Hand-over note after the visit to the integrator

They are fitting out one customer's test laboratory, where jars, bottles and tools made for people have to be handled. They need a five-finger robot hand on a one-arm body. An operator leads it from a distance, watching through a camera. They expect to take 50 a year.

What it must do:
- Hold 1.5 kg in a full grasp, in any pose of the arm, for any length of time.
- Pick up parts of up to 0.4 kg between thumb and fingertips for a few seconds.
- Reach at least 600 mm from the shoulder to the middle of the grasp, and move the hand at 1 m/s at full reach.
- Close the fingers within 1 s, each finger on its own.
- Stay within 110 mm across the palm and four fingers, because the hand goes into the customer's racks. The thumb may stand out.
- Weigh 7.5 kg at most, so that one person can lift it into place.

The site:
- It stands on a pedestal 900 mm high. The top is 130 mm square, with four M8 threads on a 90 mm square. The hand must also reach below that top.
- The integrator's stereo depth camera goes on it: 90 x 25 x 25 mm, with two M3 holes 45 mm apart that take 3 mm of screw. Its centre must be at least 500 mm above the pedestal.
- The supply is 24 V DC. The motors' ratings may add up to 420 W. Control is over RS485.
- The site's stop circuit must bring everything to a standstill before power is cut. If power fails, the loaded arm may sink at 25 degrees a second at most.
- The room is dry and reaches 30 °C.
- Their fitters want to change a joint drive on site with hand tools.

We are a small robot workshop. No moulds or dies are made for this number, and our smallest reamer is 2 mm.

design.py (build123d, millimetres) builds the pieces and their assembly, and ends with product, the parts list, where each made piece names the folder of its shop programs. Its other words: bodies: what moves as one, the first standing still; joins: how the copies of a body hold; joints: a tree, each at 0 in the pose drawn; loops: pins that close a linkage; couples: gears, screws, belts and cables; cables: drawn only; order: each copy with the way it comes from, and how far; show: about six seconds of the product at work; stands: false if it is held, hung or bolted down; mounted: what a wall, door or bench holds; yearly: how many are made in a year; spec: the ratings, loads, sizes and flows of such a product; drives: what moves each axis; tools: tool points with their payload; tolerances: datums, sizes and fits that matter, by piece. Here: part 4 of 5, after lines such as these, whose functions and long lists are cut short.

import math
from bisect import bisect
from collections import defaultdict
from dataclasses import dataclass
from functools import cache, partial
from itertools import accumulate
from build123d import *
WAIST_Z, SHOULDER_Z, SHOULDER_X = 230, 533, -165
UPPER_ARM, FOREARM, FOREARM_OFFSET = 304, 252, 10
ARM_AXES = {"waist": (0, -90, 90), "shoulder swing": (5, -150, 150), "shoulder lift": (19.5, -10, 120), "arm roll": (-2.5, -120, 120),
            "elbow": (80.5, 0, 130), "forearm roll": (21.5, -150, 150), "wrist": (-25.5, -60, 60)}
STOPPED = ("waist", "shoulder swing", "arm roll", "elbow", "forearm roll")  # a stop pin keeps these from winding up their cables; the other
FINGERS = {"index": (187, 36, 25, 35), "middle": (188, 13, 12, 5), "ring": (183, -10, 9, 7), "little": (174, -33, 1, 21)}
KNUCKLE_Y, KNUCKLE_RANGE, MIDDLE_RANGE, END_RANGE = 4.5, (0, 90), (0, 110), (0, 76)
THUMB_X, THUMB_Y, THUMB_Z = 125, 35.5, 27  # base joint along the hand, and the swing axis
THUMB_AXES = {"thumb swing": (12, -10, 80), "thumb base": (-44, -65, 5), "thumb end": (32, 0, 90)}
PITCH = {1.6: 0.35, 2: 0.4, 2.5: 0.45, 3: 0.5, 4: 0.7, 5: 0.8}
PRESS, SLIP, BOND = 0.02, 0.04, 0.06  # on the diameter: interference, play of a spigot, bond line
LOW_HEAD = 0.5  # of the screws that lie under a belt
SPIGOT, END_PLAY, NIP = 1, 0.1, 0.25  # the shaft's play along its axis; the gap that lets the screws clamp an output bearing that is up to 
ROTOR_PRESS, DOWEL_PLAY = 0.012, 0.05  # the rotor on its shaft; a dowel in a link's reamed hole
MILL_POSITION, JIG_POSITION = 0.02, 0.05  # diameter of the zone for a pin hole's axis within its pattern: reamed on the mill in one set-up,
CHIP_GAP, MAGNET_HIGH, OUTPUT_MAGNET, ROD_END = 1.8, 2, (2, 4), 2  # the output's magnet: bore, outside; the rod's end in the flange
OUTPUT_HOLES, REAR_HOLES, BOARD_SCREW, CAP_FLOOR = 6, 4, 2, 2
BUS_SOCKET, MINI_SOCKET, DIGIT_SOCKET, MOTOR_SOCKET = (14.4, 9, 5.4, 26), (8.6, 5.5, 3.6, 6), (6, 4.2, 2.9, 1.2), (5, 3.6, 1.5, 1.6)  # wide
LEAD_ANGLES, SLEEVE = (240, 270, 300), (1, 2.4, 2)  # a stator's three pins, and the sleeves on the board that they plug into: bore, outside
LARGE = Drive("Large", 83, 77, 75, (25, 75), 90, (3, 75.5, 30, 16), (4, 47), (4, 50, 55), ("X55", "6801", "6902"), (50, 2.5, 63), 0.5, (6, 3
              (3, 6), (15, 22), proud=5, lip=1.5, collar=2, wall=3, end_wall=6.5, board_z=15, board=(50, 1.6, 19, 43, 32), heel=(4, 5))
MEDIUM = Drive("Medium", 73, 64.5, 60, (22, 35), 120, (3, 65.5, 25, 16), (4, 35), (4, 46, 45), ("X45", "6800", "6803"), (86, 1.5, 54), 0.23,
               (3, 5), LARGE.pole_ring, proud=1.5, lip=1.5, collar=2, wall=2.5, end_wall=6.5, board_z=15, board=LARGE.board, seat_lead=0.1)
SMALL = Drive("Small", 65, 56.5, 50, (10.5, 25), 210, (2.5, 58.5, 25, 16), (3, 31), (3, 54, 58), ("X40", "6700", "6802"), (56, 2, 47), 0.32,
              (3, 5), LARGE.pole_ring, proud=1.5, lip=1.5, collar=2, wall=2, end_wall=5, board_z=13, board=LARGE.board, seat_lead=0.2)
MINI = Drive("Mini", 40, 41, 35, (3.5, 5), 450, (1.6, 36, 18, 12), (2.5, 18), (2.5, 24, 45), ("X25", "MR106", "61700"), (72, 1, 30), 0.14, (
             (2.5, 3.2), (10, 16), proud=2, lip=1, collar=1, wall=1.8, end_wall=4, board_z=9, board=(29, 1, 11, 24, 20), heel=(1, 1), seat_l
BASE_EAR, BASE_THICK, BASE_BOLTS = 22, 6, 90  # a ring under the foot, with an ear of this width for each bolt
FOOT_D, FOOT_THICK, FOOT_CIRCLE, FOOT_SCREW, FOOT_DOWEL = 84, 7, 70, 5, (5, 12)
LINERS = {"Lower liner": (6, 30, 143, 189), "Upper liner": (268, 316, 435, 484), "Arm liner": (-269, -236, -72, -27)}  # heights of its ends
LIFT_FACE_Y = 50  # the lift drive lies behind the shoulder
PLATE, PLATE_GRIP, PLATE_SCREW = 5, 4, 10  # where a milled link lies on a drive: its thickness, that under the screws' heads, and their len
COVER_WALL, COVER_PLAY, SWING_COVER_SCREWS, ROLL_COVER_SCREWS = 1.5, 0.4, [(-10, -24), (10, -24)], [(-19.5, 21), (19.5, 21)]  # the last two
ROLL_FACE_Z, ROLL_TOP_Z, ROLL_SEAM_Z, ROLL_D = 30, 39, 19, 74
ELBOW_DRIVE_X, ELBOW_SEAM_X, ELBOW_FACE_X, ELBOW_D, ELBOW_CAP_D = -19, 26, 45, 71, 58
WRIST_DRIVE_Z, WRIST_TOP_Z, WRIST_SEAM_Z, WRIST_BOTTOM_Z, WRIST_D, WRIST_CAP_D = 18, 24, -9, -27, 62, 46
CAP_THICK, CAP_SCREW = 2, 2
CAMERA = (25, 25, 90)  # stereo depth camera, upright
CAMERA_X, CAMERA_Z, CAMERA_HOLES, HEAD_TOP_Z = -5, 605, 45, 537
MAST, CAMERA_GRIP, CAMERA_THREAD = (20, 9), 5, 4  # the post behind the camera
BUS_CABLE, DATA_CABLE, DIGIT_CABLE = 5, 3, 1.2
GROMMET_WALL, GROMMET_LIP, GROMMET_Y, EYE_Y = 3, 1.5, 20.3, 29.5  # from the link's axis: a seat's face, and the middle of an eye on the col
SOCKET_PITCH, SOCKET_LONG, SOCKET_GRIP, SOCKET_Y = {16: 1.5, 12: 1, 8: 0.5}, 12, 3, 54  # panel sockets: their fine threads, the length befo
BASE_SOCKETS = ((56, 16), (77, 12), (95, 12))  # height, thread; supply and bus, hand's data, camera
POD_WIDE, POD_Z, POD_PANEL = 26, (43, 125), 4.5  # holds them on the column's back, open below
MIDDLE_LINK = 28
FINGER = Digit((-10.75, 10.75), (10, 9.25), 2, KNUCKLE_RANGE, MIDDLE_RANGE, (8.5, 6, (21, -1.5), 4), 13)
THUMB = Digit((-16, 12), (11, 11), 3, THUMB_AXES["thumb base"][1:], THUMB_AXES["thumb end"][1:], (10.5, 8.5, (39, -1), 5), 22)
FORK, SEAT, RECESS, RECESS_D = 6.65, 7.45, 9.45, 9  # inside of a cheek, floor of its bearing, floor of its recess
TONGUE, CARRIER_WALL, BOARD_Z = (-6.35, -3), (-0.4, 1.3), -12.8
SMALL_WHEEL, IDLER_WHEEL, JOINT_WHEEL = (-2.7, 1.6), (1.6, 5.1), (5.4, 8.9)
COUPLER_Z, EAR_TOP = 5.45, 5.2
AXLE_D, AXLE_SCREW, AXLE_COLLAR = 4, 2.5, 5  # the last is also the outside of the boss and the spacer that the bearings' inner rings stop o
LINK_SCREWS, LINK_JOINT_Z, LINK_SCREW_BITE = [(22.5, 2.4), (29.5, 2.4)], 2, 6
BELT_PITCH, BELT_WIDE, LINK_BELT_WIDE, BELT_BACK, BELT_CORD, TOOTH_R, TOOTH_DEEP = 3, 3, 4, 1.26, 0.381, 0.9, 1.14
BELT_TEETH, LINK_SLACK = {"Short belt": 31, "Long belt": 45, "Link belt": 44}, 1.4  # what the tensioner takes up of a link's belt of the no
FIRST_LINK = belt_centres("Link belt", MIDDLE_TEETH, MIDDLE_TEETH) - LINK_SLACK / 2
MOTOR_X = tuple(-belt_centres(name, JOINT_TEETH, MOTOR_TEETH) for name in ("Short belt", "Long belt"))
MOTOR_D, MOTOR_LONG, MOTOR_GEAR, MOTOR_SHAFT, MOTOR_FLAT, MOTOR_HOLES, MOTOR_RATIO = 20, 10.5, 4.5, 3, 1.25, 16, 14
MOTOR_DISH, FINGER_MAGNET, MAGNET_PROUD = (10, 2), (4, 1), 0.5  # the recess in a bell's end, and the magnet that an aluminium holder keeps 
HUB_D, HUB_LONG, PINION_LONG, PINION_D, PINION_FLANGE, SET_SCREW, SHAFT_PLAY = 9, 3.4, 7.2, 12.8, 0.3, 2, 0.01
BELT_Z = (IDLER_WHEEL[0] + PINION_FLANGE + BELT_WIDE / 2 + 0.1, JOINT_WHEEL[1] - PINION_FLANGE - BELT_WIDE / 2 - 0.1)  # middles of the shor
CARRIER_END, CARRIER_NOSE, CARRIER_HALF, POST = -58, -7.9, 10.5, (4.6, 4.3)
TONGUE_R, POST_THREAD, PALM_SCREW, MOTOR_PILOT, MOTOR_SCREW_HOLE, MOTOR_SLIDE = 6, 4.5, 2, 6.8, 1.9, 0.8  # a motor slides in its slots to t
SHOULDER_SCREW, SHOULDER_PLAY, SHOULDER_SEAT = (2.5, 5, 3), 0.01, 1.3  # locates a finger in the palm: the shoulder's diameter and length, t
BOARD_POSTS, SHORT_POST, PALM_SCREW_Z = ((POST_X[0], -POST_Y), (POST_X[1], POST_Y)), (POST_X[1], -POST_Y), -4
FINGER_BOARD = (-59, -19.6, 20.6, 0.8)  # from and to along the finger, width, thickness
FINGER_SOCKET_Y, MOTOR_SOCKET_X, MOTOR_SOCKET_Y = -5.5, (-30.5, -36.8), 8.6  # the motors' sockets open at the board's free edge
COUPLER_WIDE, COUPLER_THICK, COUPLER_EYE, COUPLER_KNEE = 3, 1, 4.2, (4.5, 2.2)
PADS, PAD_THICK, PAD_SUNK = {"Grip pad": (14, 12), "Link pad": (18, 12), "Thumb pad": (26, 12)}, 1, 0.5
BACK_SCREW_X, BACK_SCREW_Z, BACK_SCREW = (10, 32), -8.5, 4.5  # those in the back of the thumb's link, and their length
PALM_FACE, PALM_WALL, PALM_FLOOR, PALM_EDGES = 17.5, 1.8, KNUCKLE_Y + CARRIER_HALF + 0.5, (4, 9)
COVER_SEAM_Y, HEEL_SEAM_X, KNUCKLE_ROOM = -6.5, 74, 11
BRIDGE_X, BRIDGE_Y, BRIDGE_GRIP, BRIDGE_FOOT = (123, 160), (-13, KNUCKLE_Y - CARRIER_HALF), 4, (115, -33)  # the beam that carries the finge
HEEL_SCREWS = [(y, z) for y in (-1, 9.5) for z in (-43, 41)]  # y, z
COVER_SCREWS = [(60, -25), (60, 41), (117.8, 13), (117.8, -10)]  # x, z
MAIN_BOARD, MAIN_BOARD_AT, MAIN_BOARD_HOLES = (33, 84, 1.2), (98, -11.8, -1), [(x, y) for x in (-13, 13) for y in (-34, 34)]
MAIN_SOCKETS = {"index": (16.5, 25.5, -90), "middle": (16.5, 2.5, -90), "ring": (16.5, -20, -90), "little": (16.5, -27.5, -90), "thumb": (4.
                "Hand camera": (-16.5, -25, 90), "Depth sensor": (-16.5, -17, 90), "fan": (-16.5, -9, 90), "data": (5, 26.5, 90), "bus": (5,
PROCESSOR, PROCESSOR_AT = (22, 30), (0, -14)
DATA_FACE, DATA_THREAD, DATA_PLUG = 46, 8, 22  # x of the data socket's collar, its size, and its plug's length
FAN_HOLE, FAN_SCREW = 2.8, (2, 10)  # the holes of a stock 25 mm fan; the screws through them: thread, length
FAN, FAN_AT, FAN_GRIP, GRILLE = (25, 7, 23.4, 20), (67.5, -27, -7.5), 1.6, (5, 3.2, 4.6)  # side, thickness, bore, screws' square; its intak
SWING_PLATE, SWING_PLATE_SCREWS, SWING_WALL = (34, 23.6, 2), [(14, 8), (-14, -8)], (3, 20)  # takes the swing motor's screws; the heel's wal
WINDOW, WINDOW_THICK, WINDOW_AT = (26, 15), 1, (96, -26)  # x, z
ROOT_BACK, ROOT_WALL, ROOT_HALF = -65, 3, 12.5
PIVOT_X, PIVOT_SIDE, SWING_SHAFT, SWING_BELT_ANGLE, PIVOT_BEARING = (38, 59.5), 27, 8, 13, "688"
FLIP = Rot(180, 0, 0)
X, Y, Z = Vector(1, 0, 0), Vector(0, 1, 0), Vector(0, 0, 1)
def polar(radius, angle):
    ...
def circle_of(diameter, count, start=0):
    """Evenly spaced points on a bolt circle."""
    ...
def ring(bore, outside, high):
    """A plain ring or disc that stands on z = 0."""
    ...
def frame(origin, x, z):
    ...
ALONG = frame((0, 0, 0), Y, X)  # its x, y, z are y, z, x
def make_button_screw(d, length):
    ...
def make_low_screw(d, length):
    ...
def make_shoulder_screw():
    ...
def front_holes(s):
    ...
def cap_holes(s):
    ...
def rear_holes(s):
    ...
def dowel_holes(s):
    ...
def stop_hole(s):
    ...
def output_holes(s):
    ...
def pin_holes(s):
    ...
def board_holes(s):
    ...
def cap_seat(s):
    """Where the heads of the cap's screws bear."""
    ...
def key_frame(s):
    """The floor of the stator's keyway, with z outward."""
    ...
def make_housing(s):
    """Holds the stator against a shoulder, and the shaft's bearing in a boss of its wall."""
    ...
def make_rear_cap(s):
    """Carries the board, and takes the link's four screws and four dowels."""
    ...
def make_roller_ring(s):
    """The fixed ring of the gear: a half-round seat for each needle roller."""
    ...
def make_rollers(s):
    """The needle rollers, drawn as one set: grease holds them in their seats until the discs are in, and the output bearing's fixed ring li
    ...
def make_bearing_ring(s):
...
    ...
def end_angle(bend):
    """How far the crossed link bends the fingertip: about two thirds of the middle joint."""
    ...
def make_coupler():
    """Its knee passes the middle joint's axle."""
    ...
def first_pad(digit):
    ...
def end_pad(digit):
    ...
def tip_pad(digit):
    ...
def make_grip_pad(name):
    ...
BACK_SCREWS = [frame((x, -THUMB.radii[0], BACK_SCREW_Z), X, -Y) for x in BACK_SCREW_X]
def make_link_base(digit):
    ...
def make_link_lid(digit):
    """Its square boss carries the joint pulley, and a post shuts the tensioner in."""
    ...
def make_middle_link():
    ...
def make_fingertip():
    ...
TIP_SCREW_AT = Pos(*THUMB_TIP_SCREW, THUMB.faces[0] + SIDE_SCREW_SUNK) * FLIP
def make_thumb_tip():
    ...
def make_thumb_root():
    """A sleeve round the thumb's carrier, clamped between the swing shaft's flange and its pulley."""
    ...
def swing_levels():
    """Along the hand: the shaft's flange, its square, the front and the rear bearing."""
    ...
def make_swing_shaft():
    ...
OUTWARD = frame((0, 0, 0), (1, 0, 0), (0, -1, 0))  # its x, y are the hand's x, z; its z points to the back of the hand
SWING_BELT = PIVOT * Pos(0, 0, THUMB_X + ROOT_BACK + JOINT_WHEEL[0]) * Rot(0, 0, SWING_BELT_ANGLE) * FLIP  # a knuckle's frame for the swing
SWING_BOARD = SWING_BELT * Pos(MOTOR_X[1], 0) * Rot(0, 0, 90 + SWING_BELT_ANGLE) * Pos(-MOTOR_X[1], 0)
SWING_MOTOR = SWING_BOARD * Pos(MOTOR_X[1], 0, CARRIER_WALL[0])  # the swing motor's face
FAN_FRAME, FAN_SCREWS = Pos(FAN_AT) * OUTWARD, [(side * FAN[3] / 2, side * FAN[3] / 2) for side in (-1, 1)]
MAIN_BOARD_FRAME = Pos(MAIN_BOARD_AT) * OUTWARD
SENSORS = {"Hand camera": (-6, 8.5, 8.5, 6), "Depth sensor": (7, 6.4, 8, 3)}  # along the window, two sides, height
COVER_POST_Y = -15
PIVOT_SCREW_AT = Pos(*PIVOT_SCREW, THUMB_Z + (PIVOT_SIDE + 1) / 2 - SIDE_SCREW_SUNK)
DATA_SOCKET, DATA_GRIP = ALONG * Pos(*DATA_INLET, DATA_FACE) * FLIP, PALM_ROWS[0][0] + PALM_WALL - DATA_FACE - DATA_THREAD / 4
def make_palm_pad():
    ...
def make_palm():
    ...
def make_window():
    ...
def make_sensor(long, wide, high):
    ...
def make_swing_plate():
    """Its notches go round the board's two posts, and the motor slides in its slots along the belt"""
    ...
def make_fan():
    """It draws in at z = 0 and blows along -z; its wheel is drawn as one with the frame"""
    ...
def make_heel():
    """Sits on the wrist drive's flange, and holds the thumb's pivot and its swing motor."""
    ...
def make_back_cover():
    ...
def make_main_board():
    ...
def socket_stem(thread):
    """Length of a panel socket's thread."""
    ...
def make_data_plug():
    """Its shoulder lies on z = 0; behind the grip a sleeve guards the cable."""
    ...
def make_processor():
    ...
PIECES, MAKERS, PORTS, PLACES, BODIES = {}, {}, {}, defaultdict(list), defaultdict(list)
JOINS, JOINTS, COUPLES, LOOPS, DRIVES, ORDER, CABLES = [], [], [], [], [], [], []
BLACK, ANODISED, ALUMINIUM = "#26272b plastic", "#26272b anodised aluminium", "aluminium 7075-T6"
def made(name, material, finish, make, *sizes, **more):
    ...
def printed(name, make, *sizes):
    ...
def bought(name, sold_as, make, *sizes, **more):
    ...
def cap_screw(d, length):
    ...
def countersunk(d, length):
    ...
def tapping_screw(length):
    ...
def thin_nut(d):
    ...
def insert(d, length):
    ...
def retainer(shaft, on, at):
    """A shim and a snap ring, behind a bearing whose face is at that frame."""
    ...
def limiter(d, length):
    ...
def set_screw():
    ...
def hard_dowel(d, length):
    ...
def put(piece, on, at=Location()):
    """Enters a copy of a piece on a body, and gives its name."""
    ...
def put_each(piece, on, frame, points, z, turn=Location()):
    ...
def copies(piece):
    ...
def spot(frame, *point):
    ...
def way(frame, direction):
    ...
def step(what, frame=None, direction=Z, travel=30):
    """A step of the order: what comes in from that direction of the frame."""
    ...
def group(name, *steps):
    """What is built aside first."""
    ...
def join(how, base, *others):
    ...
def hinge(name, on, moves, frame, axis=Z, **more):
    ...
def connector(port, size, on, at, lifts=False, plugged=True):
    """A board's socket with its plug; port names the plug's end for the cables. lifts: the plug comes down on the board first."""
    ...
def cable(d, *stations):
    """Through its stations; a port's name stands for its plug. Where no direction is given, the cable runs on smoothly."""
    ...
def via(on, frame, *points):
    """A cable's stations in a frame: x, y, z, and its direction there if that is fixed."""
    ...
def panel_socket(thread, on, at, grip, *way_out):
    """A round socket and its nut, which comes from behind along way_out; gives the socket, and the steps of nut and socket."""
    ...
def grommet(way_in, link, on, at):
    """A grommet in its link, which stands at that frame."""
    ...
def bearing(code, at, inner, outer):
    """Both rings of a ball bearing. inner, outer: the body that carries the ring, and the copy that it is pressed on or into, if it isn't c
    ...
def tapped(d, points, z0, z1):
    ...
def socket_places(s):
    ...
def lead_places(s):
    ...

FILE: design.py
def build_drive(name, s, at, case, out, output, sense):
    """The drive of a joint: its case stands at one frame on one body, its flange at another on the other. sense: 1 if the flange turns right-handed as the joint opens.
    Gives its group, and the steps of its plugs."""
    rotor, discs, across = f"{name} rotor", [f"{name} disc {k}" for k in (1, 2)], way(at.inverse() * out, X)
    spin = at * Rot(0, 0, -s.ratio * math.degrees(math.atan2(across[1], across[0])))
    motor, thread = f"frameless brushless motor {s.motor[0]}x{s.motor[3]} 24 V {s.watts} W", s.rim_screw[0]

    housing = put(made(f"{s.name} housing", ALUMINIUM, ANODISED, make_housing, s), case, at)
    stator = put(bought(f"{s.name} stator", motor, make_stator, s, material="copper", finish="copper", grams=s.motor_grams[0]), case, at * Pos(0, 0, s.stator_z))
    key = put(set_screw(), case, at * key_frame(s) * Pos(0, 0, 3))
    gear = put(made(f"{s.name} roller ring", ALUMINIUM, ANODISED, make_roller_ring, s), case, at)
    rollers = put(bought(f"{s.name} rollers", f"set of {s.rollers[0]} hardened needle rollers {s.rollers[1]}x{s.bearing_z - s.gear_z - 0.2:g}", make_rollers, s, material="steel", finish="steel"), case, at)
    clamp = put(made(f"{s.name} bearing ring", ALUMINIUM, ANODISED, make_bearing_ring, s), case, at)
    cap = put(made(f"{s.name} rear cap", ALUMINIUM, ANODISED, make_rear_cap, s), case, at)
    board = put(made("Mini board" if s is MINI else "Drive board", "FR4", "green", make_drive_board, s), case, at * Pos(0, 0, s.board_z - s.board[1]))
    sockets, plug_steps = zip(*(connector(f"{name} {end}", s.socket, case, at * Pos(x, y, s.board_z - s.board[1]) * Rot(0, 180, 0)) for end, (x, y) in zip(("left", "right"), socket_places(s))))
    sleeves = put_each(bought("Contact sleeve", "spring contact sleeve for a pin of 1 mm, 12 A", make_contact_sleeve, material="brass", finish="brass"), case, at, lead_places(s), s.board_z)
    for x, y in lead_places(s):
        cable(SLEEVE[0], *via(case, at, (x, y, s.stator_z, 0, 0, -1), (x, y, s.board_z + SLEEVE[2], 0, 0, -1)))
    dowels = put_each(hard_dowel(*s.dowel[:2]), case, at, dowel_holes(s), s.end_wall - s.dowel[1])
    stop = put_each(hard_dowel(*s.stop_pin), case, at, stop_hole(s), s.bearing_z + SPIGOT + NIP) if name in STOPPED else []
    front_screws = put_each(cap_screw(thread, s.rim_screw[2]), case, at, front_holes(s), s.front_z - s.sunk)
    rear_screws = put_each(cap_screw(thread, s.rim_screw[3]), case, at, cap_holes(s), cap_seat(s), FLIP)
    board_screws = put_each(cap_screw(BOARD_SCREW, 4 if s is MINI else 5), case, at, board_holes(s), s.board_z)

    flange = put(made(f"{s.name} output flange", ALUMINIUM, "aluminium", make_output_flange, s), output, out)
    pins = put_each(hard_dowel(*s.pins[:2]), output, out, pin_holes(s), s.disc_z[0])
    shim, snap = retainer(s.output_bearing[0], output, out * Pos(0, 0, s.front_z - s.lip))
    rod = put(made(f"{s.name} encoder rod", "stainless steel 303", "stainless steel", make_encoder_rod, s), output, out)
    magnet = put(bought("Output magnet", "diametric ring magnet N45 {1}x{0}x{2}".format(*OUTPUT_MAGNET, MAGNET_HIGH), ring, *OUTPUT_MAGNET, MAGNET_HIGH, material="steel", finish="nickel"),
                 output, out * Pos(0, 0, s.magnet_z))

    shaft = put(made(f"{s.name} eccentric shaft", "alloy steel 42CrMo4", "steel", make_eccentric_shaft, s), rotor, spin)
    armature = put(bought(f"{s.name} rotor", motor, make_rotor, s, material="steel", finish="steel", grams=s.motor_grams[1]), rotor, spin)
    pole_ring = put(bought(f"Pole ring {s.motor[2]}", "axial encoder ring magnet {1}x{0}, 14 poles, on a hub for a shaft of {2}".format(*s.pole_ring, s.motor[2]), make_pole_ring, s,
                           material="aluminium", finish="black plastic", grams=s.pole_ring[1] ** 2 / 100), rotor, spin * Pos(0, 0, s.magnet_z))

    main_bearing = bearing(s.bearings[0], at * Pos(0, 0, s.bearing_z), (output, flange), (case, None))
    # The load turns with the shaft, and warm aluminium lets go of a light press fit: the outer rings of these two bearings are pressed in with retaining compound
    rear_bearing = bearing(s.bearings[1], at * Pos(0, 0, s.gear_z - s.shaft_bearing[2]), (rotor, shaft), (case, housing))
    front_bearing = bearing(s.bearings[1], at * Pos(0, 0, s.flange_z), (rotor, None), (output, flange))
    hinge(rotor, case, rotor, at)
    gear_steps = []  # a disc's lobes roll on the rollers and its holes on the pins; the couples give the turns that follow from this
    for on, z, side in zip(discs, s.disc_z, (1, -1)):
        centre = Pos(spot(spin, side * s.throw, 0, z)) * Location((0, 0, 0), out.orientation) * Rot(0, 0, 90 - 90 * side)
        disc = put(made(f"{s.name} cycloid disc", "wear steel 450 HB", "steel", make_cycloid_disc, s), on, centre)
        rings = bearing(s.bearings[2], centre, (rotor, shaft), (on, disc))  # pressed into the disc by the outer ring, then onto the shaft by the inner one
        gear_steps.append(step(group(on, step(disc), step(rings, at, -side * Z, 15)), at, -side * Z, 40))
        hinge(on, rotor, on, centre)
        COUPLES.append({"follows": on, "drive": name, "ratio": (s.ratio + 1) * sense, "between": [disc, pins[0]]})
    COUPLES.append({"follows": rotor, "drive": name, "ratio": -s.ratio * sense, "between": [disc, pins[1]]})
    DRIVES.append({"joint": name, "by": [stator, armature], "rated": s.torque[0], "peak": s.torque[1], "speed": s.speed})
    join("solder", board, *sockets, *sleeves)
    join("press", cap, *dowels)
    join("glue", housing, stator)
    join("press", shaft, armature)
    join("glue", shaft, pole_ring)
    join("press", clamp, *stop)
    join("press", flange, *pins, rod)
    join("glue", rod, magnet)
    join("snap", flange, snap)

    crank = group(f"{name} shaft", step(shaft), *gear_steps)
    carrier = group(f"{name} output", step(flange), step(pins, at, -Z), step(rod, at, -Z), step(front_bearing, at, -Z), step(main_bearing, at), step(shim, at), step(snap, at))
    lid = group(f"{name} cap", step(cap), step(dowels, at, -Z), step(group(f"{name} board", step(board), step(sockets, at, -Z), step(sleeves, at)), at), step(board_screws, at))
    # The rotor is pressed on while the shaft's front end is still bare and stands on the anvil. The gear is packed with NLGI 1 reducer grease, which the bearings' seals keep in
    return group(f"{name} drive", step(housing), step(stator, at, -Z), step(key, at, Y, 10), step(rear_bearing, at), step(gear, at), step(rollers, at), step(crank, at, Z, 60), step(armature, at, -Z, 40),
                 step(pole_ring, at, -Z), step(carrier, at, Z, 70), step(clamp, at), *[step(pin, at) for pin in stop], step(front_screws, at, Z, 40), step(magnet, at, -Z), step(lid, at, -Z),
                 step(rear_screws, at, -Z)), plug_steps


# ---------------------------------------------------------------- The hand, put together

def belt(name, wide, make, *sizes):
    return bought(name, f"endless toothed belt GT2 {BELT_PITCH} mm pitch, {wide} wide, {BELT_TEETH[name]} teeth", make, *sizes, material="rubber", finish="black rubber")


def grip_pad(name):
    return made(name, "rubber NBR", "#45484d rubber", make_grip_pad, name)


def shoulder_screw():
    d, shoulder, thread = SHOULDER_SCREW
    return bought(f"Shoulder screw M{PALM_SCREW}", f"precision shoulder screw M{PALM_SCREW}, shoulder {d}x{shoulder}", make_shoulder_screw, material="steel", finish="stainless steel",
                  threads=[{"male": True, "d": PALM_SCREW, "pitch": PITCH[PALM_SCREW], "from": [0, 0, -shoulder], "to": [0, 0, -shoulder - thread]}])


def joint_pulley():
    return made("Joint pulley", ALUMINIUM, ANODISED, make_joint_pulley)


def build_motor(joint, on, at, outer, grip, **coupled):
    """A finger motor whose face is at that frame, with its magnet, screws and pulley. outer: its belt runs in the plane of the joint pulley."""
    sold_as = f"flat brushless motor {MOTOR_D} mm 24 V 5 W with planetary gearbox {MOTOR_RATIO}:1"
    rotor, output, face = f"{joint} rotor", f"{joint} pinion", CARRIER_WALL[0]
    holes = [{"male": False, "d": 1.6, "pitch": PITCH[1.6], "from": [x, y, 0], "to": [x, y, -3.5]} for x, y in motor_screws()]
    case = put(bought("Finger motor case", sold_as, make_motor_case, material="steel", finish="steel", grams=15, threads=holes), on, at)
    bell = put(bought("Finger motor bell", sold_as, make_motor_bell, material="steel", finish="blackened steel", grams=6), rotor, at)
    shaft = put(bought("Finger motor output", sold_as, make_motor_output, material="steel", finish="steel"), output, at)
    holder = put(made("Magnet holder", "aluminium 6061-T6", "aluminium", make_magnet_holder), rotor, at * Pos(0, 0, -MOTOR_LONG))
    magnet = put(bought("Finger magnet", "diametric disc magnet N45 {}x{}".format(*FINGER_MAGNET), make_magnet, *FINGER_MAGNET, material="steel", finish="nickel"), rotor, at * Pos(0, 0, -MOTOR_LONG - MAGNET_PROUD))
    screws = put_each(low_screw(1.6, 5), on, at, motor_screws(), grip)
    seat = at * (Pos(0, 0, JOINT_WHEEL[1] - PINION_LONG - face) if outer else Pos(0, 0, IDLER_WHEEL[0] + PINION_LONG - face) * FLIP)
    pulley = put(made("Motor pulley", ALUMINIUM, "aluminium", make_motor_pulley), output, seat)
    grub = put(set_screw(), output, seat * frame((MOTOR_FLAT + 3, 0, HUB_LONG / 2), (0, 0, 1), (1, 0, 0)))
    hinge(output, on, output, at)
    hinge(rotor, on, rotor, at)
    COUPLES.append({"follows": rotor, "drive": output, "ratio": MOTOR_RATIO, "between": [bell, shaft], "unit": True})
    DRIVES.append({"joint": joint, "by": [case, bell], "rated": 0.19, "peak": 0.47, "speed": 240, **coupled})
    join("glue", holder, bell, magnet)
    return [case, bell, shaft], group(f"{joint} magnet", step(holder), step(magnet, at, -Z, 5)), screws, pulley, group(f"{joint} motor pulley", step(pulley), step(grub, seat, X, 8))


def build_finger_board(name, on, at, screw, motors):
    """The board under a digit's motors; their flat leads are plugged in from its free edge."""
    board = put(made("Finger board", "FR4", "green", make_finger_board), on, at * Pos(0, 0, BOARD_Z - FINGER_BOARD[3]))
    socket, plug_step = connector(f"{name} board", DIGIT_SOCKET, on, at * Pos(FINGER_BOARD[0], FINGER_SOCKET_Y, BOARD_Z) * Rot(0, 0, 90))
    sockets, lead_steps = zip(*(connector(f"{name} lead {k}", MOTOR_SOCKET, on, at * Pos(x, MOTOR_SOCKET_Y, BOARD_Z), plugged=MOTOR_X[k] in motors) for k, x in enumerate(MOTOR_SOCKET_X)))
    join("solder", board, socket, *sockets)
    for k, x in enumerate(MOTOR_X):
        if x in motors:
            out = Vector(MOTOR_SOCKET_X[k] - x, MOTOR_SOCKET_Y + MOTOR_SOCKET[3] / 2).normalized()
            cable(0.4, *via(on, at, (*(Vector(x, 0, -2.5) + out * MOTOR_D / 2), *out), (MOTOR_SOCKET_X[k], MOTOR_SOCKET_Y + MOTOR_SOCKET[3] / 2, -4.6, 0, 0, -1)), f"{name} lead {k}")
    return [step(group(f"{name} board", step(board), step([socket, *sockets], at), plug_step), at, -Z, 15), step(put_each(screw, on, at, BOARD_POSTS, BOARD_Z - FINGER_BOARD[3], FLIP), at, -Z, 15),
            *filter(None, lead_steps)]


def low_screw(d, length):
    return bought(f"Low screw M{d}x{length}", f"ultra-low head screw M{d}x{length}, head {LOW_HEAD} high", make_low_screw, d, length, material="steel", finish="blackened steel",
                  threads=[{"male": True, "d": d, "pitch": PITCH[d], "from": [0, 0, 0], "to": [0, 0, -length]}])


def build_axle(on, at):
    """An axle, and the screws that hold the bearings on its ends."""
    screw = bought("Axle screw", f"ISO7380 M{AXLE_SCREW}x4", make_button_screw, AXLE_SCREW, 4, finish="stainless steel")
    ends = [at * turn * Pos(0, 0, RECESS) for turn in (FLIP, Location())]
    return put(made("Axle", "stainless steel 420", "stainless steel", make_axle), on, at), [step(put(screw, on, end), end, Z, 15) for end in ends]


def cheek_bearing(at, side, axle, cheek):
    return step(bearing("MR74", at * Pos(0, 0, SEAT if side > 0 else -RECESS), axle, cheek), at, side * Z, 15)


def limits(span, drawn):
    return [span[0] - drawn, span[1] - drawn]


def build_digit(name, digit, on, at, first, second, joints):
    """A finger or the thumb on its carrier, bent by first and second; gives its group."""
    link, outer = f"{name} first link", f"{name} middle link" if digit is FINGER else f"{name} tip"
    link_at = at * Rot(0, 0, first)
    elbow = link_at * Pos(FIRST_LINK, 0)
    outer_at, kind, idler_on = elbow * Rot(0, 0, second), "Finger" if digit is FINGER else "Thumb", f"{name} idler"
    hinge(joints[0], on, link, at, range=limits(digit.base_range, first))
    hinge(joints[1], link, outer, elbow, range=limits(digit.bend_range, second))
    hinge(idler_on, link, idler_on, at)

    carrier = put(made("Carrier", ALUMINIUM, ANODISED, make_carrier), on, at)
    base, lid = (put(printed(f"{kind} link {half}", make, digit), link, link_at) for half, make in (("base", make_link_base), ("lid", make_link_lid)))
    head = put(printed("Middle link", make_middle_link) if digit is FINGER else printed("Thumb tip", make_thumb_tip), outer, outer_at)
    (axle, axle_screws), (outer_axle, outer_screws) = build_axle(on, at), build_axle(outer, outer_at)
    wheel, small_wheel = put(joint_pulley(), link, link_at), put(made("Middle pulley", ALUMINIUM, ANODISED, make_middle_pulley), outer, outer_at)
    idler, pad = put(made("Idler pulley", ALUMINIUM, ANODISED, make_idler_pulley), idler_on, link_at), put(grip_pad("Link pad"), link, link_at * first_pad(digit))
    tensioner = put(made("Tensioner", "stainless steel 303", "stainless steel", make_tensioner), link, link_at * TENSIONER_SET)
    near, far = (build_motor(joint, on, at * Pos(x, 0, CARRIER_WALL[0]), joint == joints[0], CARRIER_WALL[1] - CARRIER_WALL[0], **more) for joint, x, more in zip(joints[::-1], MOTOR_X, ({"with": joints[0]}, {})))
    short, long = (put(belt(kind_of, BELT_WIDE, make_belt, -x), on, at * Pos(0, 0, z) * Rot(0, 0, 180)) for kind_of, x, z in zip(("Short belt", "Long belt"), MOTOR_X, BELT_Z))
    inner = put(belt("Link belt", LINK_BELT_WIDE, make_link_belt), link, link_at * Pos(0, 0, sum(SMALL_WHEEL) / 2))
    # The short belt also runs when the knuckle alone bends, which the controller cancels; the couples count each joint alone
    COUPLES.extend([{"follows": idler_on, "drive": joints[1], "between": [idler, small_wheel], "belt": inner},
                    {"follows": f"{joints[1]} pinion", "drive": idler_on, "between": [near[3], idler], "belt": short},
                    {"follows": f"{joints[0]} pinion", "drive": joints[0], "between": [far[3], wheel], "belt": long}])
    join("press", axle, carrier)
    join("press", outer_axle, head, small_wheel)  # the link is shut in between the cheeks, and its flats take the torque
    join("press", base, tensioner)  # shut in by the lid; the belt at stall gives a quarter of the torque that turns it
    join("glue", lid, wheel)
    join("glue", head, small_wheel)
    join("glue", base, pad)

    base_steps = [step(base), step(tensioner, at)]
    head_steps = [step(head), step(group(f"{name} middle pulley", step(small_wheel), step(inner, at, Z, 10)), outer_at, -X, 25)]
    tip, tip_at = head, outer_at
    if digit is FINGER:
        end, tip_on, rod_on = end_angle(second), f"{name} tip", f"{name} coupler"
        tip_at, (a, b) = outer_at * Pos(MIDDLE_LINK, 0) * Rot(0, 0, end), coupler_ends(second, end)
        tip, (tip_axle, tip_screws) = put(printed("Fingertip", make_fingertip), tip_on, tip_at), build_axle(tip_on, tip_at)
        rod = put(made("Coupler", "stainless steel 304", "stainless steel", make_coupler), rod_on, outer_at * frame(a + Z * COUPLER_Z, b - a, Z))
        hinge(f"{name} end", outer, tip_on, tip_at)
        hinge(rod_on, link, rod_on, outer_at * Pos(a + Z * (COUPLER_Z + COUPLER_THICK / 2)))
        LOOPS.append({"between": [rod_on, tip_on], "at": spot(outer_at, b.X, b.Y, COUPLER_Z + COUPLER_THICK / 2), "axis": way(at, Z)})
        join("press", tip, tip_axle)
        head_steps += [step(group(f"{name} fingertip", step(tip), step(rod, at, Z, 15)), outer_at, X, 45), step(tip_axle, at, -Z),
                       *(cheek_bearing(tip_at, side, (tip_on, tip_axle), (outer, head)) for side in (-1, 1)), *tip_screws]
    else:
        head_steps.append(step(put(tapping_screw(6.5), outer, outer_at * TIP_SCREW_AT), at, -Z, 10))
        base_steps.append(step([put(tapping_screw(BACK_SCREW), link, link_at * place) for place in BACK_SCREWS], link_at, -Y, 8))
    head_steps.append(step(outer_axle, at, -Z))
    last_pad = put(grip_pad(end_pad(digit)), f"{name} tip", tip_at * tip_pad(digit))
    join("glue", tip, last_pad)

    idler_bearings = [bearing("MR74", at * Pos(0, 0, z), (on, axle), (idler_on, idler)) for z in (SMALL_WHEEL[0], SPACER_Z[1])]
    spacer = put(made("Idler spacer", "stainless steel 303", "stainless steel", make_idler_spacer), on, at)
    belted = [step(group(f"{joint} belt", step(motor[4]), {"put": [band], "path": [way(at, x * X), way(at, 15 * Z)]}), at, Z, 15)  # a belt's wide end goes over its pulley's flange
              for joint, motor, band, x in zip(joints[::-1], (near, far), (short, long), MOTOR_X)]
    return group(name, step(carrier), step(axle, at, -Z), *(step(motor[0], at, -Z, 25) for motor in (near, far)), step(near[2] + far[2], at, Z, 15), *(step(motor[1], at, -Z, 10) for motor in (near, far)),
                 *build_finger_board(name, on, at, low_screw(BOARD_SCREW, 4), MOTOR_X), step(group(f"{name} base", *base_steps), at, -Z), step(group(f"{name} head", *head_steps), at),
                 step(group(idler_on, step(idler), step(idler_bearings[0], at, -Z, 10), step(spacer, at, Z, 10), step(idler_bearings[1], at, Z, 10)), at),
                 *belted, step(group(f"{name} lid", step(lid), step(wheel, at, -Z, 15)), at),
                 step(put_each(tapping_screw(digit.screw), link, link_at, LINK_SCREWS, digit.screw_z, FLIP), at, -Z),
                 *(cheek_bearing(place, side, seat, (link, half)) for place, seat in ((at, (on, axle)), (elbow, (outer, outer_axle))) for side, half in ((-1, base), (1, lid))),
                 *axle_screws, *outer_screws, step(pad, link_at * first_pad(digit), Z, 4), step(last_pad, tip_at * tip_pad(digit), Z, 4))


def carrier_bolts(screw, on, at, grip):
    return step([put(screw, on, at * place) for place in carrier_screw_frames(grip)], at, -Y, 12)


def thumb_frames(hand):
    """The swing axis as it is turned, and the thumb's base joint."""
    swing = hand * Pos(0, THUMB_Y, THUMB_Z) * Rot(THUMB_AXES["thumb swing"][0], 0, 0)
    return swing * ALONG, swing * Pos(THUMB_X, 0, 0) * FLIP * Pos(0, 0, -sum(THUMB.faces) / 2)


def finger_frame(hand, name):
    return hand * Pos(FINGERS[name][0], KNUCKLE_Y, FINGERS[name][1])

def build_hand(at):
    """Gives the hand's group, and the step of its data plug."""
    on, (swing, thumb), outward, along = "palm", thumb_frames(at), at * OUTWARD, at * ALONG
    heel, palm, cover = (put(printed(name, make), on, at) for name, make in (("Heel", make_heel), ("Palm", make_palm), ("Back cover", make_back_cover)))
    heel_inserts = put_each(insert(3, 5), on, along, HEEL_SCREWS, HEEL_SEAM_X)
    cover_inserts = put_each(insert(2.5, 4), on, outward, COVER_SCREWS, -COVER_POST_Y)
    join("press", heel, *heel_inserts, *cover_inserts[:2])  # all inserts are knurled and melted in
    join("press", palm, *cover_inserts[2:])
    inlet = at * DATA_SOCKET
    data_socket, socket_steps = panel_socket(DATA_THREAD, on, inlet, DATA_GRIP, way(at, 25 * Y))
    data_plug = put(bought("Data plug", "round snap-in plug M8, 4 poles, moulded on its cable", make_data_plug, material="PVC", finish="black plastic"), on, inlet * Pos(0, 0, SOCKET_LONG))
    PORTS["hand outside"], PORTS["hand inside"] = via(on, inlet, (0, 0, SOCKET_LONG + DATA_PLUG, 0, 0, 1), (0, 0, -socket_stem(DATA_THREAD), 0, 0, -1))
    join("press", data_socket, data_plug)  # its catch is left out

    # The thumb and its swing drive
    drawn, *span = THUMB_AXES["thumb swing"]
    hinge("thumb swing", on, "thumb root", swing * Pos(0, 0, PIVOT_X[0]), range=limits(span, drawn))
    root, shaft = put(printed("Thumb root", make_thumb_root), "thumb root", thumb), put(made("Swing shaft", "stainless steel 303", "stainless steel", make_swing_shaft), "thumb root", swing)
    wheel = put(joint_pulley(), "thumb root", swing * Pos(0, 0, THUMB_X + ROOT_BACK + JOINT_WHEEL[0]) * FLIP)
    _, _, front, back = swing_levels()
    shim, clip = retainer(SWING_SHAFT, "thumb root", swing * Pos(0, 0, back) * FLIP)
    pivots = [bearing(PIVOT_BEARING, swing * Pos(0, 0, x), ("thumb root", None), (on, heel)) for x in (front, back)]
    band = put(belt("Long belt", BELT_WIDE, make_belt, -MOTOR_X[1]), on, at * SWING_BELT * Pos(0, 0, BELT_Z[1]) * Rot(0, 0, 180))
    motor, magnet, motor_bolts, pinion, pinion_group = build_motor("thumb swing", on, at * SWING_MOTOR * Rot(0, 0, 90), True, SWING_PLATE[2])
    plate = put(made("Swing plate", "aluminium 6061-T6", "aluminium", make_swing_plate), on, at * SWING_MOTOR)
    COUPLES.append({"follows": "thumb swing pinion", "drive": "thumb swing", "between": [pinion, wheel], "belt": band})
    join("press", shaft, root, wheel)  # the pulley holds the root against the flange
    join("snap", shaft, clip)
    digit = build_digit("thumb", THUMB, "thumb root", thumb, THUMB_AXES["thumb base"][0], THUMB_AXES["thumb end"][0], ("thumb base", "thumb end"))
    whole_thumb = group("whole thumb", step(root), step(shaft, thumb, X, 80), step(wheel, thumb, -X, 20), step(digit, thumb, X, 70), carrier_bolts(countersunk(PALM_SCREW, 6), "thumb root", thumb, ROOT_HALF - CARRIER_HALF))
    heel_group = group("heel", step(heel), step(heel_inserts, at, X, 15), step(cover_inserts[:2], outward, Z, 15), step(pivots[0], at, X), step(pivots[1], at, -X, 10), step(band, at * SWING_BELT, -X, 70),
                       {**step(group("swing motor", step(motor), step(magnet, at, X, 10), step(plate, at, -X, 15), step(motor_bolts, at, -X, 15), step(pinion_group, at, -X, 15)), at, X),
                        "aside": {band: way(at * SWING_BELT, -16 * X)}},
                       step(put_each(tapping_screw(6.5), on, at * SWING_MOTOR, SWING_PLATE_SCREWS, 0, FLIP), at, X, 20), step(put(tapping_screw(6.5), on, at * PIVOT_SCREW_AT), at, Z, 10),
                       *build_finger_board("swing", on, at * SWING_BOARD, tapping_screw(6.5), MOTOR_X[1:]))

    # Palm, sensors and main board
    wx, wz = WINDOW_AT
    sensors = [put(bought(name, sold_as, make_sensor, *SENSORS[name][1:], material="ABS", finish="black plastic"), on, outward * Pos(wx + SENSORS[name][0], wz, -PALM_FLOOR))
               for name, sold_as in zip(SENSORS, ("5 MP autofocus camera module", "time-of-flight sensor module"))]
    pane = put(made("Window", "acrylic", "clear", make_window), on, outward * Pos(wx, wz, -PALM_FACE))
    pad = put(made("Palm pad", "rubber NBR", "#45484d rubber", make_palm_pad), on, outward * Pos(0, 0, PAD_SUNK - PAD_THICK - PALM_FACE))
    board_at = at * MAIN_BOARD_FRAME
    board = put(made("Main board", "FR4", "green", make_main_board), on, board_at)
    sockets, plug_steps = zip(*(connector(name, MINI_SOCKET if name in ("bus", "data") else DIGIT_SOCKET, on, board_at * Pos(x, y, MAIN_BOARD[2]) * Rot(0, 0, turn), lifts=True)
                                for name, (x, y, turn) in MAIN_SOCKETS.items()))
    module = put(bought("Processor module", "processor module 22x30 with AI accelerator, 5 V 2 W", make_processor, material="steel", finish="nickel", grams=6), on, board_at * Pos(*PROCESSOR_AT, MAIN_BOARD[2]))
    fan = put(bought("Fan", "axial fan {0}x{0}x{1}, 5 V 0.5 W, 5 m3/h".format(*FAN), make_fan, material="ABS", finish="black plastic", grams=5), on, at * FAN_FRAME)
    fan_steps = [step(fan, outward, -Z, 15), step(put_each(cap_screw(*FAN_SCREW), on, at * FAN_FRAME, FAN_SCREWS, FAN_GRIP), outward, Z, 15),
                 step(put_each(thin_nut(FAN_SCREW[0]), on, at * FAN_FRAME, FAN_SCREWS, -FAN[1], FLIP), outward, -Z, 15)]
    join("glue", palm, *sensors, pane, pad)
    join("solder", board, *sockets, module)
    fingers = [step(build_digit(name, FINGER, on, finger_frame(at, name), *FINGERS[name][2:], (f"{name} knuckle", f"{name} middle")), at, X, 80) for name in FINGERS]
    bolts = [carrier_bolts(shoulder_screw(), on, finger_frame(at, name), BRIDGE_GRIP) for name in FINGERS]
    return group("hand", step(heel_group), step(group("palm", step(palm), step(cover_inserts[2:], outward, Z, 15), step(sensors, outward, Z), step(pane, at, Y, 5)), at, X, 20),
                 step(put_each(cap_screw(3, 10), on, along, HEEL_SCREWS, HEEL_SEAM_X + 4), at, X, 15), *fingers, *bolts, step(pad, at, Y, 4),
                 {"put": [whole_thumb], "path": [[(PIVOT_X[1] - PIVOT_X[0] + 3) * v for v in way(at, X)], [40 * v for v in way(at, Z)]]}, step(shim, at, -X, 6), step(clip, at, -X, 6),
                 step(group("main board", step(board), step([*sockets, module], board_at, Z, 10), *plug_steps), outward, Z),
                 step(put_each(tapping_screw(6.5), on, board_at, MAIN_BOARD_HOLES, MAIN_BOARD[2]), outward, Z, 15),
                 step(group("back cover", step(cover), *socket_steps, grommet("hand", cover, on, at), *fan_steps), outward, Z),
                 step(put_each(cap_screw(2.5, 8), on, outward, COVER_SCREWS, 4 - COVER_POST_Y), outward, Z)), step(data_plug, inlet, Z, 8)


# ---------------------------------------------------------------- The robot, put together

POSE = {name: axis[0] for name, axis in ARM_AXES.items()}
BASE = Location()
SHOULDER = Pos(SHOULDER_X, 0, SHOULDER_Z) * Rot(-POSE["shoulder swing"], 0, 0)
LIFTED = SHOULDER * Rot(0, POSE["shoulder lift"], 0)
ARM = LIFTED * Rot(0, 0, POSE["arm roll"])
ELBOW = ARM * Pos(0, 0, -UPPER_ARM) * Rot(-POSE["elbow"], 0, 0)
WRIST = ELBOW * Pos(FOREARM_OFFSET, 0, -FOREARM) * Rot(0, 0, POSE["forearm roll"]) * frame((0, 0, 0), (0, 0, -1), (0, -1, 0))
HAND = WRIST * Rot(0, 0, POSE["wrist"])
CAMERA_AT = frame((CAMERA_X, 0, CAMERA_Z), (0, 0, 1), (0, -1, 0))


def screw_steps(screw, on, at, points, z, side, long, groove, into=None):
    """Screws come along the drive's axis; into a groove, each first from the side. Sleeves come the same way, and are pressed into a link."""
    screws = put_each(screw, on, at, points, z, FLIP if side < 0 else Location())
    if into:
        join("press", into, *screws)
    if not groove:
        return [step(screws, at, side * Z, long + 2)]
    return [{"put": [one], "path": [way(at, side * groove * Z), way(at, Vector(point).normalized() * 40)]} for one, point in zip(screws, points)]


def arm_joint(name, s, on, moves, links, case_at, flange_at, sense, turned_round=False, grooves=(0, 0)):
    """A joint and its drive; gives the drive's group, the steps of its rear screws and plugs, and those of its flange screws.
    links: the one that holds the case, and the one on the flange. turned_round: the case lies on the link that moves."""
    drawn, *span = ARM_AXES[name]
    case, output = (moves, on) if turned_round else (on, moves)
    hinge(name, on, moves, case_at * Pos(0, 0, s.bearing_z + s.output_bearing[2] / 2), sense * Z, range=limits(span, drawn))
    drive, plug_steps = build_drive(name, s, case_at, case, flange_at, output, -sense if turned_round else sense)
    ends = []
    for bolts, link, groove, (body, at, points, d, face, side) in zip(LINK_BOLTS[s], links, grooves, (
            (case, case_at, rear_holes(s), s.rear_screw[0], 0, -1), (output, flange_at, output_holes(s), s.output_screw[0], s.length, 1))):
        milled = PIECES.get(link.rsplit("-", 1)[0], {}).get("material") == ALUMINIUM
        grip, long = (PLATE_GRIP, PLATE_SCREW) if milled else bolts
        place = (body, at, points, face + side * grip, side, long, groove)
        ends.append(([] if milled else screw_steps(limiter(d, grip), *place, into=link)) + screw_steps(cap_screw(d, long), *place))
    return drive, [*ends[0], *plug_steps], ends[1]


def liner(name, link, on, at, way_in):
    """A liner, bonded into its link with epoxy."""
    join("glue", link, one := put(made(name, "aluminium 6061-T6", "aluminium", make_liner, name), on, at * LINER_AT))
    return step(one, at, way_in, LINERS[name][-1] - LINERS[name][0] + 60)


def stop_blocks(joint, link, on, at):
    """A joint's stop blocks, bonded into the link on the flange at that frame."""
    piece = made(f"{joint.capitalize()} stop", ALUMINIUM, "aluminium", make_stop_block, joint)
    join("glue", link, *(blocks := [put(piece, on, at * place) for place in stop_places(joint)]))
    return step(blocks, at, -Z, 20)


def build_cap(name, d, finish, link, on, at):
    """A bright cap on the link's face at that frame."""
    inserts = put_each(insert(CAP_SCREW, 3), on, at, cap_screws(d), 0)
    join("press", link, *inserts)
    return [step(inserts, at, Z, 10), step(put(made(name, "aluminium 6061-T6", finish, make_joint_cap, d), on, at), at, Z, 10), step(put_each(countersunk(CAP_SCREW, 5), on, at, cap_screws(d), CAP_THICK), at, Z, 10)]


def build_robot():
    plate = put(made("Base plate", "aluminium 6061-T6", ANODISED, make_base_plate), "base")
    bracket = put(made("Shoulder bracket", ALUMINIUM, ANODISED, make_shoulder_bracket), "shoulder", SHOULDER)
    housing = put(made("Roll housing", ALUMINIUM, ANODISED, make_roll_housing), "roll housing", LIFTED)
    lower, upper, swing_cover, roll_cover, arm, forearm, wrist = (put(printed(name, make), on, at) for name, make, on, at in (
        ("Lower column", make_lower_column, "base", BASE), ("Upper column", make_upper_column, "column", BASE), ("Shoulder cover", make_shoulder_cover, "shoulder", SHOULDER),
        ("Roll cover", make_roll_cover, "roll housing", LIFTED), ("Upper arm", make_upper_arm, "upper arm", ARM), ("Forearm", make_forearm, "forearm", ELBOW), ("Wrist housing", make_wrist_housing, "wrist housing", WRIST)))
    waist = arm_joint("waist", LARGE, "base", "column", (lower, upper), WAIST_DRIVE, WAIST_DRIVE, 1, grooves=(29, 29))
    swing = arm_joint("shoulder swing", MEDIUM, "column", "shoulder", (upper, bracket), SWING_DRIVE, SHOULDER * SWING_FLANGE, 1)
    lift = arm_joint("shoulder lift", MEDIUM, "shoulder", "roll housing", (bracket, housing), SHOULDER * LIFT_DRIVE, LIFTED * LIFT_DRIVE, -1)
    roll = arm_joint("arm roll", SMALL, "roll housing", "upper arm", (arm, housing), ARM * ROLL_DRIVE, LIFTED * ROLL_DRIVE, 1, turned_round=True, grooves=(28, 0))
    elbow = arm_joint("elbow", SMALL, "upper arm", "forearm", (arm, forearm), ARM * ELBOW_DRIVE, ELBOW * ELBOW_FLANGE, -1)
    twist = arm_joint("forearm roll", MINI, "forearm", "wrist housing", (forearm, wrist), ELBOW * TWIST_DRIVE, WRIST * TWIST_FLANGE, -1)
    bend = arm_joint("wrist", MINI, "wrist housing", "palm", (wrist, "Heel-1"), WRIST * WRIST_DRIVE, HAND * WRIST_DRIVE, -1)

    nut_steps, socket_steps = zip(*(panel_socket(thread, "base", socket_frame(z), SOCKET_GRIP, [0, 0, POD_Z[0] - 13 - z], [0, 40, 0])[1] for z, thread in BASE_SOCKETS[::-1]))
    mast, mast_inserts = put(printed("Camera mast", make_camera_mast), "column"), put_each(insert(3, 5), "column", BASE, MAST_SCREWS, HEAD_TOP_Z)
    sold_as, back = "stereo depth camera 90x25x25, USB 5 V", -CAMERA[1] / 2
    camera = [put(bought("Camera case", sold_as, make_camera_case, material="aluminium", finish="aluminium", grams=64, threads=tapped(3, circle_of(CAMERA_HOLES, 2), back, back + CAMERA_THREAD)), "column", CAMERA_AT),
              put(bought("Camera front", sold_as, make_camera_front, material="glass", finish="#0c0d10 plastic", grams=8), "column", CAMERA_AT)]
    join("press", upper, *mast_inserts)
    dowels = put_each(hard_dowel(*FOOT_DOWEL), "base", BASE, FOOT_DOWELS, 0)
    join("press", plate, *dowels)
    foot = ("base", BASE, FOOT_SCREWS, BASE_THICK + FOOT_THICK, 1, 12, 15)
    cooler = put(made("Cooling sleeve", "aluminium 6061-T6", ANODISED, make_cooler), "wrist housing", WRIST * WRIST_DRIVE)
    join("glue", f"Mini housing-{len(PLACES['Mini housing'])}", cooler)

    stand = group("stand", step(lower), *screw_steps(limiter(FOOT_SCREW, FOOT_THICK), *foot, into=lower), *nut_steps, liner("Lower liner", lower, "base", BASE, Z), *socket_steps, grommet("lower column", lower, "base", BASE), step(waist[0], BASE, Z, 60), *waist[1])
    upper_arm = group("upper arm", step(arm), liner("Arm liner", arm, "upper arm", ARM, Z), *(grommet(f"arm {place}", arm, "upper arm", ARM) for place in ("head", "side", "foot")), step(roll[0], ARM, Z, 60), *roll[1], step(elbow[0], ARM, X, 60), *elbow[1])
    plugged = group("plugged forearm roll drive", step(twist[0]), twist[1].pop())  # its lead comes from inside the forearm, and is plugged in before the drive goes in
    collar = group("wrist housing", step(wrist), stop_blocks("forearm roll", wrist, "wrist housing", WRIST * TWIST_FLANGE))
    cooled = group("cooled wrist drive", step(bend[0]), step(cooler, WRIST, Z, 35))
    lower_arm = group("forearm", step(forearm), stop_blocks("elbow", forearm, "forearm", ELBOW * ELBOW_FLANGE), grommet("forearm", forearm, "forearm", ELBOW), step(plugged, ELBOW, -Z, 50), *twist[1],
                      step(collar, WRIST, X), *twist[2], step(cooled, WRIST, -Z, 50), *bend[1],
                      *build_cap("Wrist cap", WRIST_CAP_D, "#7d8389 anodised aluminium", wrist, "wrist housing", WRIST * Pos(0, 0, WRIST_TOP_Z + 0.6)))
    hand, plug_step = build_hand(HAND)
    steps = [step(plate), step(dowels, BASE), step(stand, BASE), *screw_steps(cap_screw(FOOT_SCREW, 12), *foot),
             step(group("upper column", step(upper), liner("Upper liner", upper, "column", BASE, -Z), stop_blocks("waist", upper, "column", WAIST_DRIVE)), BASE, Z, 50), *waist[2],
             *(grommet(f"column {place}", upper, "column", BASE) for place in ("foot", "head")), step(swing[0], BASE, -X, 60), *swing[1], step(bracket, BASE, -X, 40), *swing[2], step(swing_cover, BASE, -X, 40),
             step(put_each(cap_screw(2.5, 8), "shoulder", SHOULDER * SWING_FLANGE, SWING_COVER_SCREWS, MEDIUM.length + PLATE + SWING_COVER_GRIP), BASE, -X, 15),
             step(lift[0], SHOULDER, -Y, 80), *lift[1], step(housing, LIFTED, -Y), *lift[2], step(upper_arm, LIFTED, -Z, 80), *roll[2], step(roll_cover, LIFTED),
             step(put_each(countersunk(CAP_SCREW, 5), "roll housing", LIFTED, ROLL_COVER_SCREWS, ROLL_TOP_Z + COVER_WALL), LIFTED, Z, 10), step(lower_arm, ARM, X), *elbow[2], *build_cap("Elbow cap", ELBOW_CAP_D, "aluminium", forearm, "forearm", ELBOW * ELBOW_FLANGE * Pos(0, 0, ELBOW_FACE_X - ELBOW_DRIVE_X)),
             step(hand, HAND, -Z, 60), *bend[2], plug_step, step(mast_inserts, BASE, Z, 15), step(mast, BASE), step(put_each(cap_screw(3, 10), "column", BASE, MAST_SCREWS, HEAD_TOP_Z + 6), BASE),
             step([put(tapping_screw(6.5), "column", place) for place in HEAD_SCREWS], BASE, -Y, 10), step(camera, BASE, -Y), step(put_each(cap_screw(3, 8), "column", CAMERA_AT, circle_of(CAMERA_HOLES, 2), back - CAMERA_GRIP, FLIP), BASE, Y, 15)]
    ORDER.extend(steps)


build_robot()

# Electrics
#   24 V, 17.5 A: from a 500 W supply outside, through a 20 A fuse, a contactor and a brake chopper, to the M16 socket. The bus cable (2 x 1.5 mm2 in FEP and an RS485 pair) carries it from drive to drive.
#     From the elbow on it is 2 x 0.5 mm2 in FEP with 12 A plugs, for 5.4 A and 8 A at the peak; it hangs on the fifth pole of the elbow board's outlet, behind a 10 A fuse.
#     In the hand it is fused at 6.3 A, and each digit's lead, with its 2 A plugs, at 1.5 A.
#   When the mains fail, a buffer in the supply keeps the rail up for 5 s, in which the arm is laid down; every drive and finger board watches the rail.
#   The two-channel stop button has all 18 motors brake to a standstill, and half a second later its contactor cuts this rail (stop category 1).
#     The shorted motors let the arm sink, at about 10 degrees a second at full reach, and 20 with the payload.
#   3.3 V, 0.15 A: a step-down converter on each drive board and finger board, for its controller, encoders and transceiver.
#   5 V, 1 A: a step-down converter on the main board, for processor, hand camera, depth sensor and fan. The column's camera takes 5 V, 0.7 A from its own USB cable.
#   Each arm motor plugs with three pins into its own drive board (10 A; 5 A in the mini drives), which measures the phase currents and, with a thermistor under the end turns, lowers them as the motor warms.
#     The output's encoder is a chip on the axis, in 48 mT of the output's magnet; the rotor's lies under the pole ring, in 80 to 105 mT. Both are on that board.
#   Each finger motor's lead has a keyed plug, for a socket on the finger board below it (1 A). The encoder chip there lies in 85 mT of the rotor's magnet, and a thermistor beside it lowers the current
#     as the motor warms; a digit cable brings 24 V and RS485 from the main board.
#   Hand camera, depth sensor and fan have a lead each to the main board. The fan blows in at the back cover's grille, and the air leaves past the motors at the knuckles: 20 K warmer at the 18 W of a rated grasp.
#   The data cable runs from the hand's M8 socket to an M12 socket in the pod on the column.
def lay_cables():
    base, column, shoulder, lifted, arm, forearm, wrist, palm = (partial(via, *link) for link in (
        ("base", BASE), ("column", BASE), ("shoulder", SHOULDER), ("roll housing", LIFTED), ("upper arm", ARM), ("forearm", ELBOW), ("wrist housing", WRIST), ("palm", HAND)))
    supply, data, camera = (via("base", socket_frame(z), (0, 0, -socket_stem(thread), 0, 0, -1))[0] for z, thread in BASE_SOCKETS)
    socket_y = LIFT_FACE_Y + MEDIUM.length - socket_z(MEDIUM)

    def grip(link, way_in, along, out):
        """The station in a grommet's slit; out is 1 where the cable leaves the link, or runs upward."""
        seat = GROMMETS[way_in][0]
        return link((*spot(seat, along, 0, -GROMMET_WALL / 2), *way(seat, out * Z)))[0]

    # The bus, from drive to drive
    cable(BUS_CABLE, supply, *base((0, 25.5, 73, 0, 0, 1)), grip(base, "lower column", 0, 1), *base((-7.6, 78, 180, 0, 0, 1)), "waist left")
    cable(BUS_CABLE, "waist right", *column((7, 88, 255, 0, 0, 1)), grip(column, "column foot", -4, 1), grip(column, "column head", -4, 1), *column((-34, 80, 504, -0.4, 0, 1)), "shoulder swing left")
    cable(BUS_CABLE, "shoulder swing right", *column((-47, 93, 561), (-76, 115, 646)), *shoulder((24, socket_y, 135), (5, socket_y, 74)), "shoulder lift right")
    cable(BUS_CABLE, "shoulder lift left", *shoulder((-3, 70, 82)), *lifted((-14, -2, 72), (-26, -38, 44)), *arm((-14, -45, 10)), "arm roll right")
    cable(BUS_CABLE, "arm roll left", *arm((13, -39, -42), (33, -20, -60), (36, 10, -72), (18, 42, -84)), grip(arm, "arm head", 0, -1), *arm((0, -10, -128, 0, 0, -1), (0, -10, -192, 0, 0, -1)),
          grip(arm, "arm foot", 3, 1), *arm((-8, 68, -270, 0, 0, -1)), "elbow left")
    cable(DATA_CABLE, "elbow right", *arm((-28, 60, -316, -1, 0, 0), (-46, 10, -320)), *forearm((-38, 4, -62)), grip(forearm, "forearm", 1.8, -1), *forearm((12.5, -12, -140), (14, -23.5, -161, 0, 0, -1)),
          "forearm roll right")
    cable(DATA_CABLE, "forearm roll left", *wrist((-76, -38, 44), (-70, -60, 6), (-52, -64, -30), (-26, -70, -16), (-8, -58, 9)), "wrist left")
    cable(DATA_CABLE, "wrist right", *palm((34, -56, 2), (44, -54, -22), (40, -34, -18), (34, -27, 6)), grip(palm, "hand", 0, -1), *palm((66, -22.5, 19), (82, -22, 18)), "bus")

    # The cameras' cables; the hand's lies once round the wrist cap. It is a finished lead: its plug goes in at its socket's hole, and through each link before that link's drive
    cable(DATA_CABLE, camera, grip(base, "lower column", -4.5, 1), *base((-18, 88, 180)), *column((-1, 94, 260, 0, 0, 1)), grip(column, "column foot", 0.5, 1),
          grip(column, "column head", 0.5, 1), *column((6, 42, 500), (CAMERA_X, 44, 610), (CAMERA_X, CAMERA[1] / 2, 641, 0, -1, 0)))
    cable(DATA_CABLE, data, *base((5, 32, 92, 0, 0, 1)), grip(base, "lower column", 4.5, 1), *base((16, 90, 178)), *column((14, 96, 260, 0, 0, 1)), grip(column, "column foot", 4, 1),
          grip(column, "column head", 4, 1), *column((-18, 86, 502), (-48, 82, 577), (-85, 85, 643)),
          *shoulder((26, 96, 133), (10, 78, 100)), *lifted((12, 20, 66), (3, -30, 47), (10, -44, 28), (24, -44, 2)), *arm((53, -40, -30), (71, -24, -110), (52, -6, -158)), grip(arm, "arm side", 0, -1),
          *arm((4, 4, -162, 0, 0, -1), (6, -2, -205, 0, 0, -1)), grip(arm, "arm foot", -3, 1), *arm((-26, 62, -280), (-51, 10, -313)), *forearm((-44, 0, -70)), grip(forearm, "forearm", -1.8, -1),
          *forearm((10, 3, -130), (19, -9, -146), (18, -23.5, -164, 0, 0, -1), (18, -36, -175, 0, -1, 0)), *wrist((-80, -30, 52), (-74, -66, 10), (-54, -70, -22), (-34, -60, -2), (-22, -38, 25), (0, -27, 25.5, 1, 0, -0.2)),
          *wrist(*((*polar(26.3, angle), 22, *polar(1, angle + 90), 0) for angle in range(-45, 180, 45)), (-25, -6, 27), (-14, -18, 33)), "hand outside")
    cable(DATA_CABLE, "hand inside", *palm((66, -22.5, 31), (82, -21.5, 27)), "data")

    for name in ("index", "middle", "ring"):
        cable(DIGIT_CABLE, name, *palm((119.8, -8, MAIN_SOCKETS[name][1] - 1, 0, 1, 0)), f"{name} board")
    cable(DIGIT_CABLE, "little", *palm((119.4, -10.5, -28.5, 0, 1, 0), (113, -5.5, -29), (105, -2, -33), (105, -1, -42)), "little board")
    cable(DIGIT_CABLE, "swing board", *palm((76.8, -7, 35.8, 0, -1, 0), (79, -15, 39), (87, -17, 43.5)), "swing")
    cable(DIGIT_CABLE, "thumb board", *via("thumb root", thumb_frames(HAND)[1], (-64, -5.5, -15.2, 0, 0, -1), (-60, -5, -19, 1, 0, 0), (-38, -2, -17.5), (-22, -1, -18), (-15, 7, -19)),
          *palm((110, 16, 39.5, 0, -1, 0), (107, 3, 41), (102.5, -10.5, 43.8, 0, -1, 0)), "thumb")
    x, y, turn = MAIN_SOCKETS["fan"]
    for pole in (-1.5, -0.5):  # the fan's two wires
        cable(0.8, *via("palm", HAND * FAN_FRAME, (3 + pole, -FAN[0] / 2, -5, 0, -1, 0), (3 + pole, -FAN[0] / 2 - 4, -9, 0, 0, -1), (3 + pole, -8, -12.5, 0, 1, 0)),
              *via("palm", HAND * MAIN_BOARD_FRAME * Pos(x, y, MAIN_BOARD[2]) * Rot(0, 0, turn), (pole, DIGIT_SOCKET[3], DIGIT_SOCKET[2] / 2, 0, -1, 0)))
    for name, (along, _, _, high) in SENSORS.items():
        z = MAIN_SOCKETS[name][1] - 1
        cable(1, *palm((WINDOW_AT[0] + along, PALM_FLOOR - high, WINDOW_AT[1], 0, -1, 0), (86, -5, z, -1, -0.2, 0), (76.5, -10.5, z, 0, -1, 0)), name)


lay_cables()


# ---------------------------------------------------------------- Tolerances of the pin holes

def placed_holes(points, d, z, position, at=Location()):
    """Reamed holes that pass the height z of the frame."""
    return [{"at": spot(at, x, y, z), "d": round(d, 3), "size": "H7", "position": position} for x, y in points]


def jig_pattern(points, pin, face, at=Location()):
    """A printed link's holes for a set of pins. Its datums are the seat beside them, and two opposite holes."""
    holes = placed_holes(points, pin + DOWEL_PLAY, face + 1, JIG_POSITION, at)
    return {"datums": [spot(at * Rot(0, 0, 15), *points[0], face), holes[0]["at"], holes[len(holes) // 2]["at"]], "features": holes}


TOLERANCES = {"Base plate": {"features": placed_holes(FOOT_DOWELS, FOOT_DOWEL[0] - PRESS, BASE_THICK - 1, JIG_POSITION)},
              "Lower column": jig_pattern(FOOT_DOWELS, FOOT_DOWEL[0], BASE_THICK),
              **{f"{s.name} output flange": {"features": placed_holes(pin_holes(s), s.pins[0] - PRESS, s.length - 1, MILL_POSITION)} for s in (LARGE, SMALL, MINI)},
              **{link: jig_pattern(pin_holes(s), s.pins[0], s.length, at) for link, s, at in (
                  ("Upper column", LARGE, WAIST_DRIVE), ("Forearm", SMALL, ELBOW_FLANGE), ("Wrist housing", MINI, TWIST_FLANGE), ("Heel", MINI, WRIST_DRIVE))}}

if __name__ == "__main__":
    assembly = Compound(children=[
        *copies("Base plate"),  # Base plate
        *copies("Shoulder bracket"),  # Shoulder bracket
        *copies("Roll housing"),  # Roll housing
        *copies("Lower column"),  # Lower column
        *copies("Upper column"),  # Upper column
        *copies("Shoulder cover"),  # Shoulder cover
        *copies("Roll cover"),  # Roll cover
        *copies("Upper arm"),  # Upper arm
        *copies("Forearm"),  # Forearm
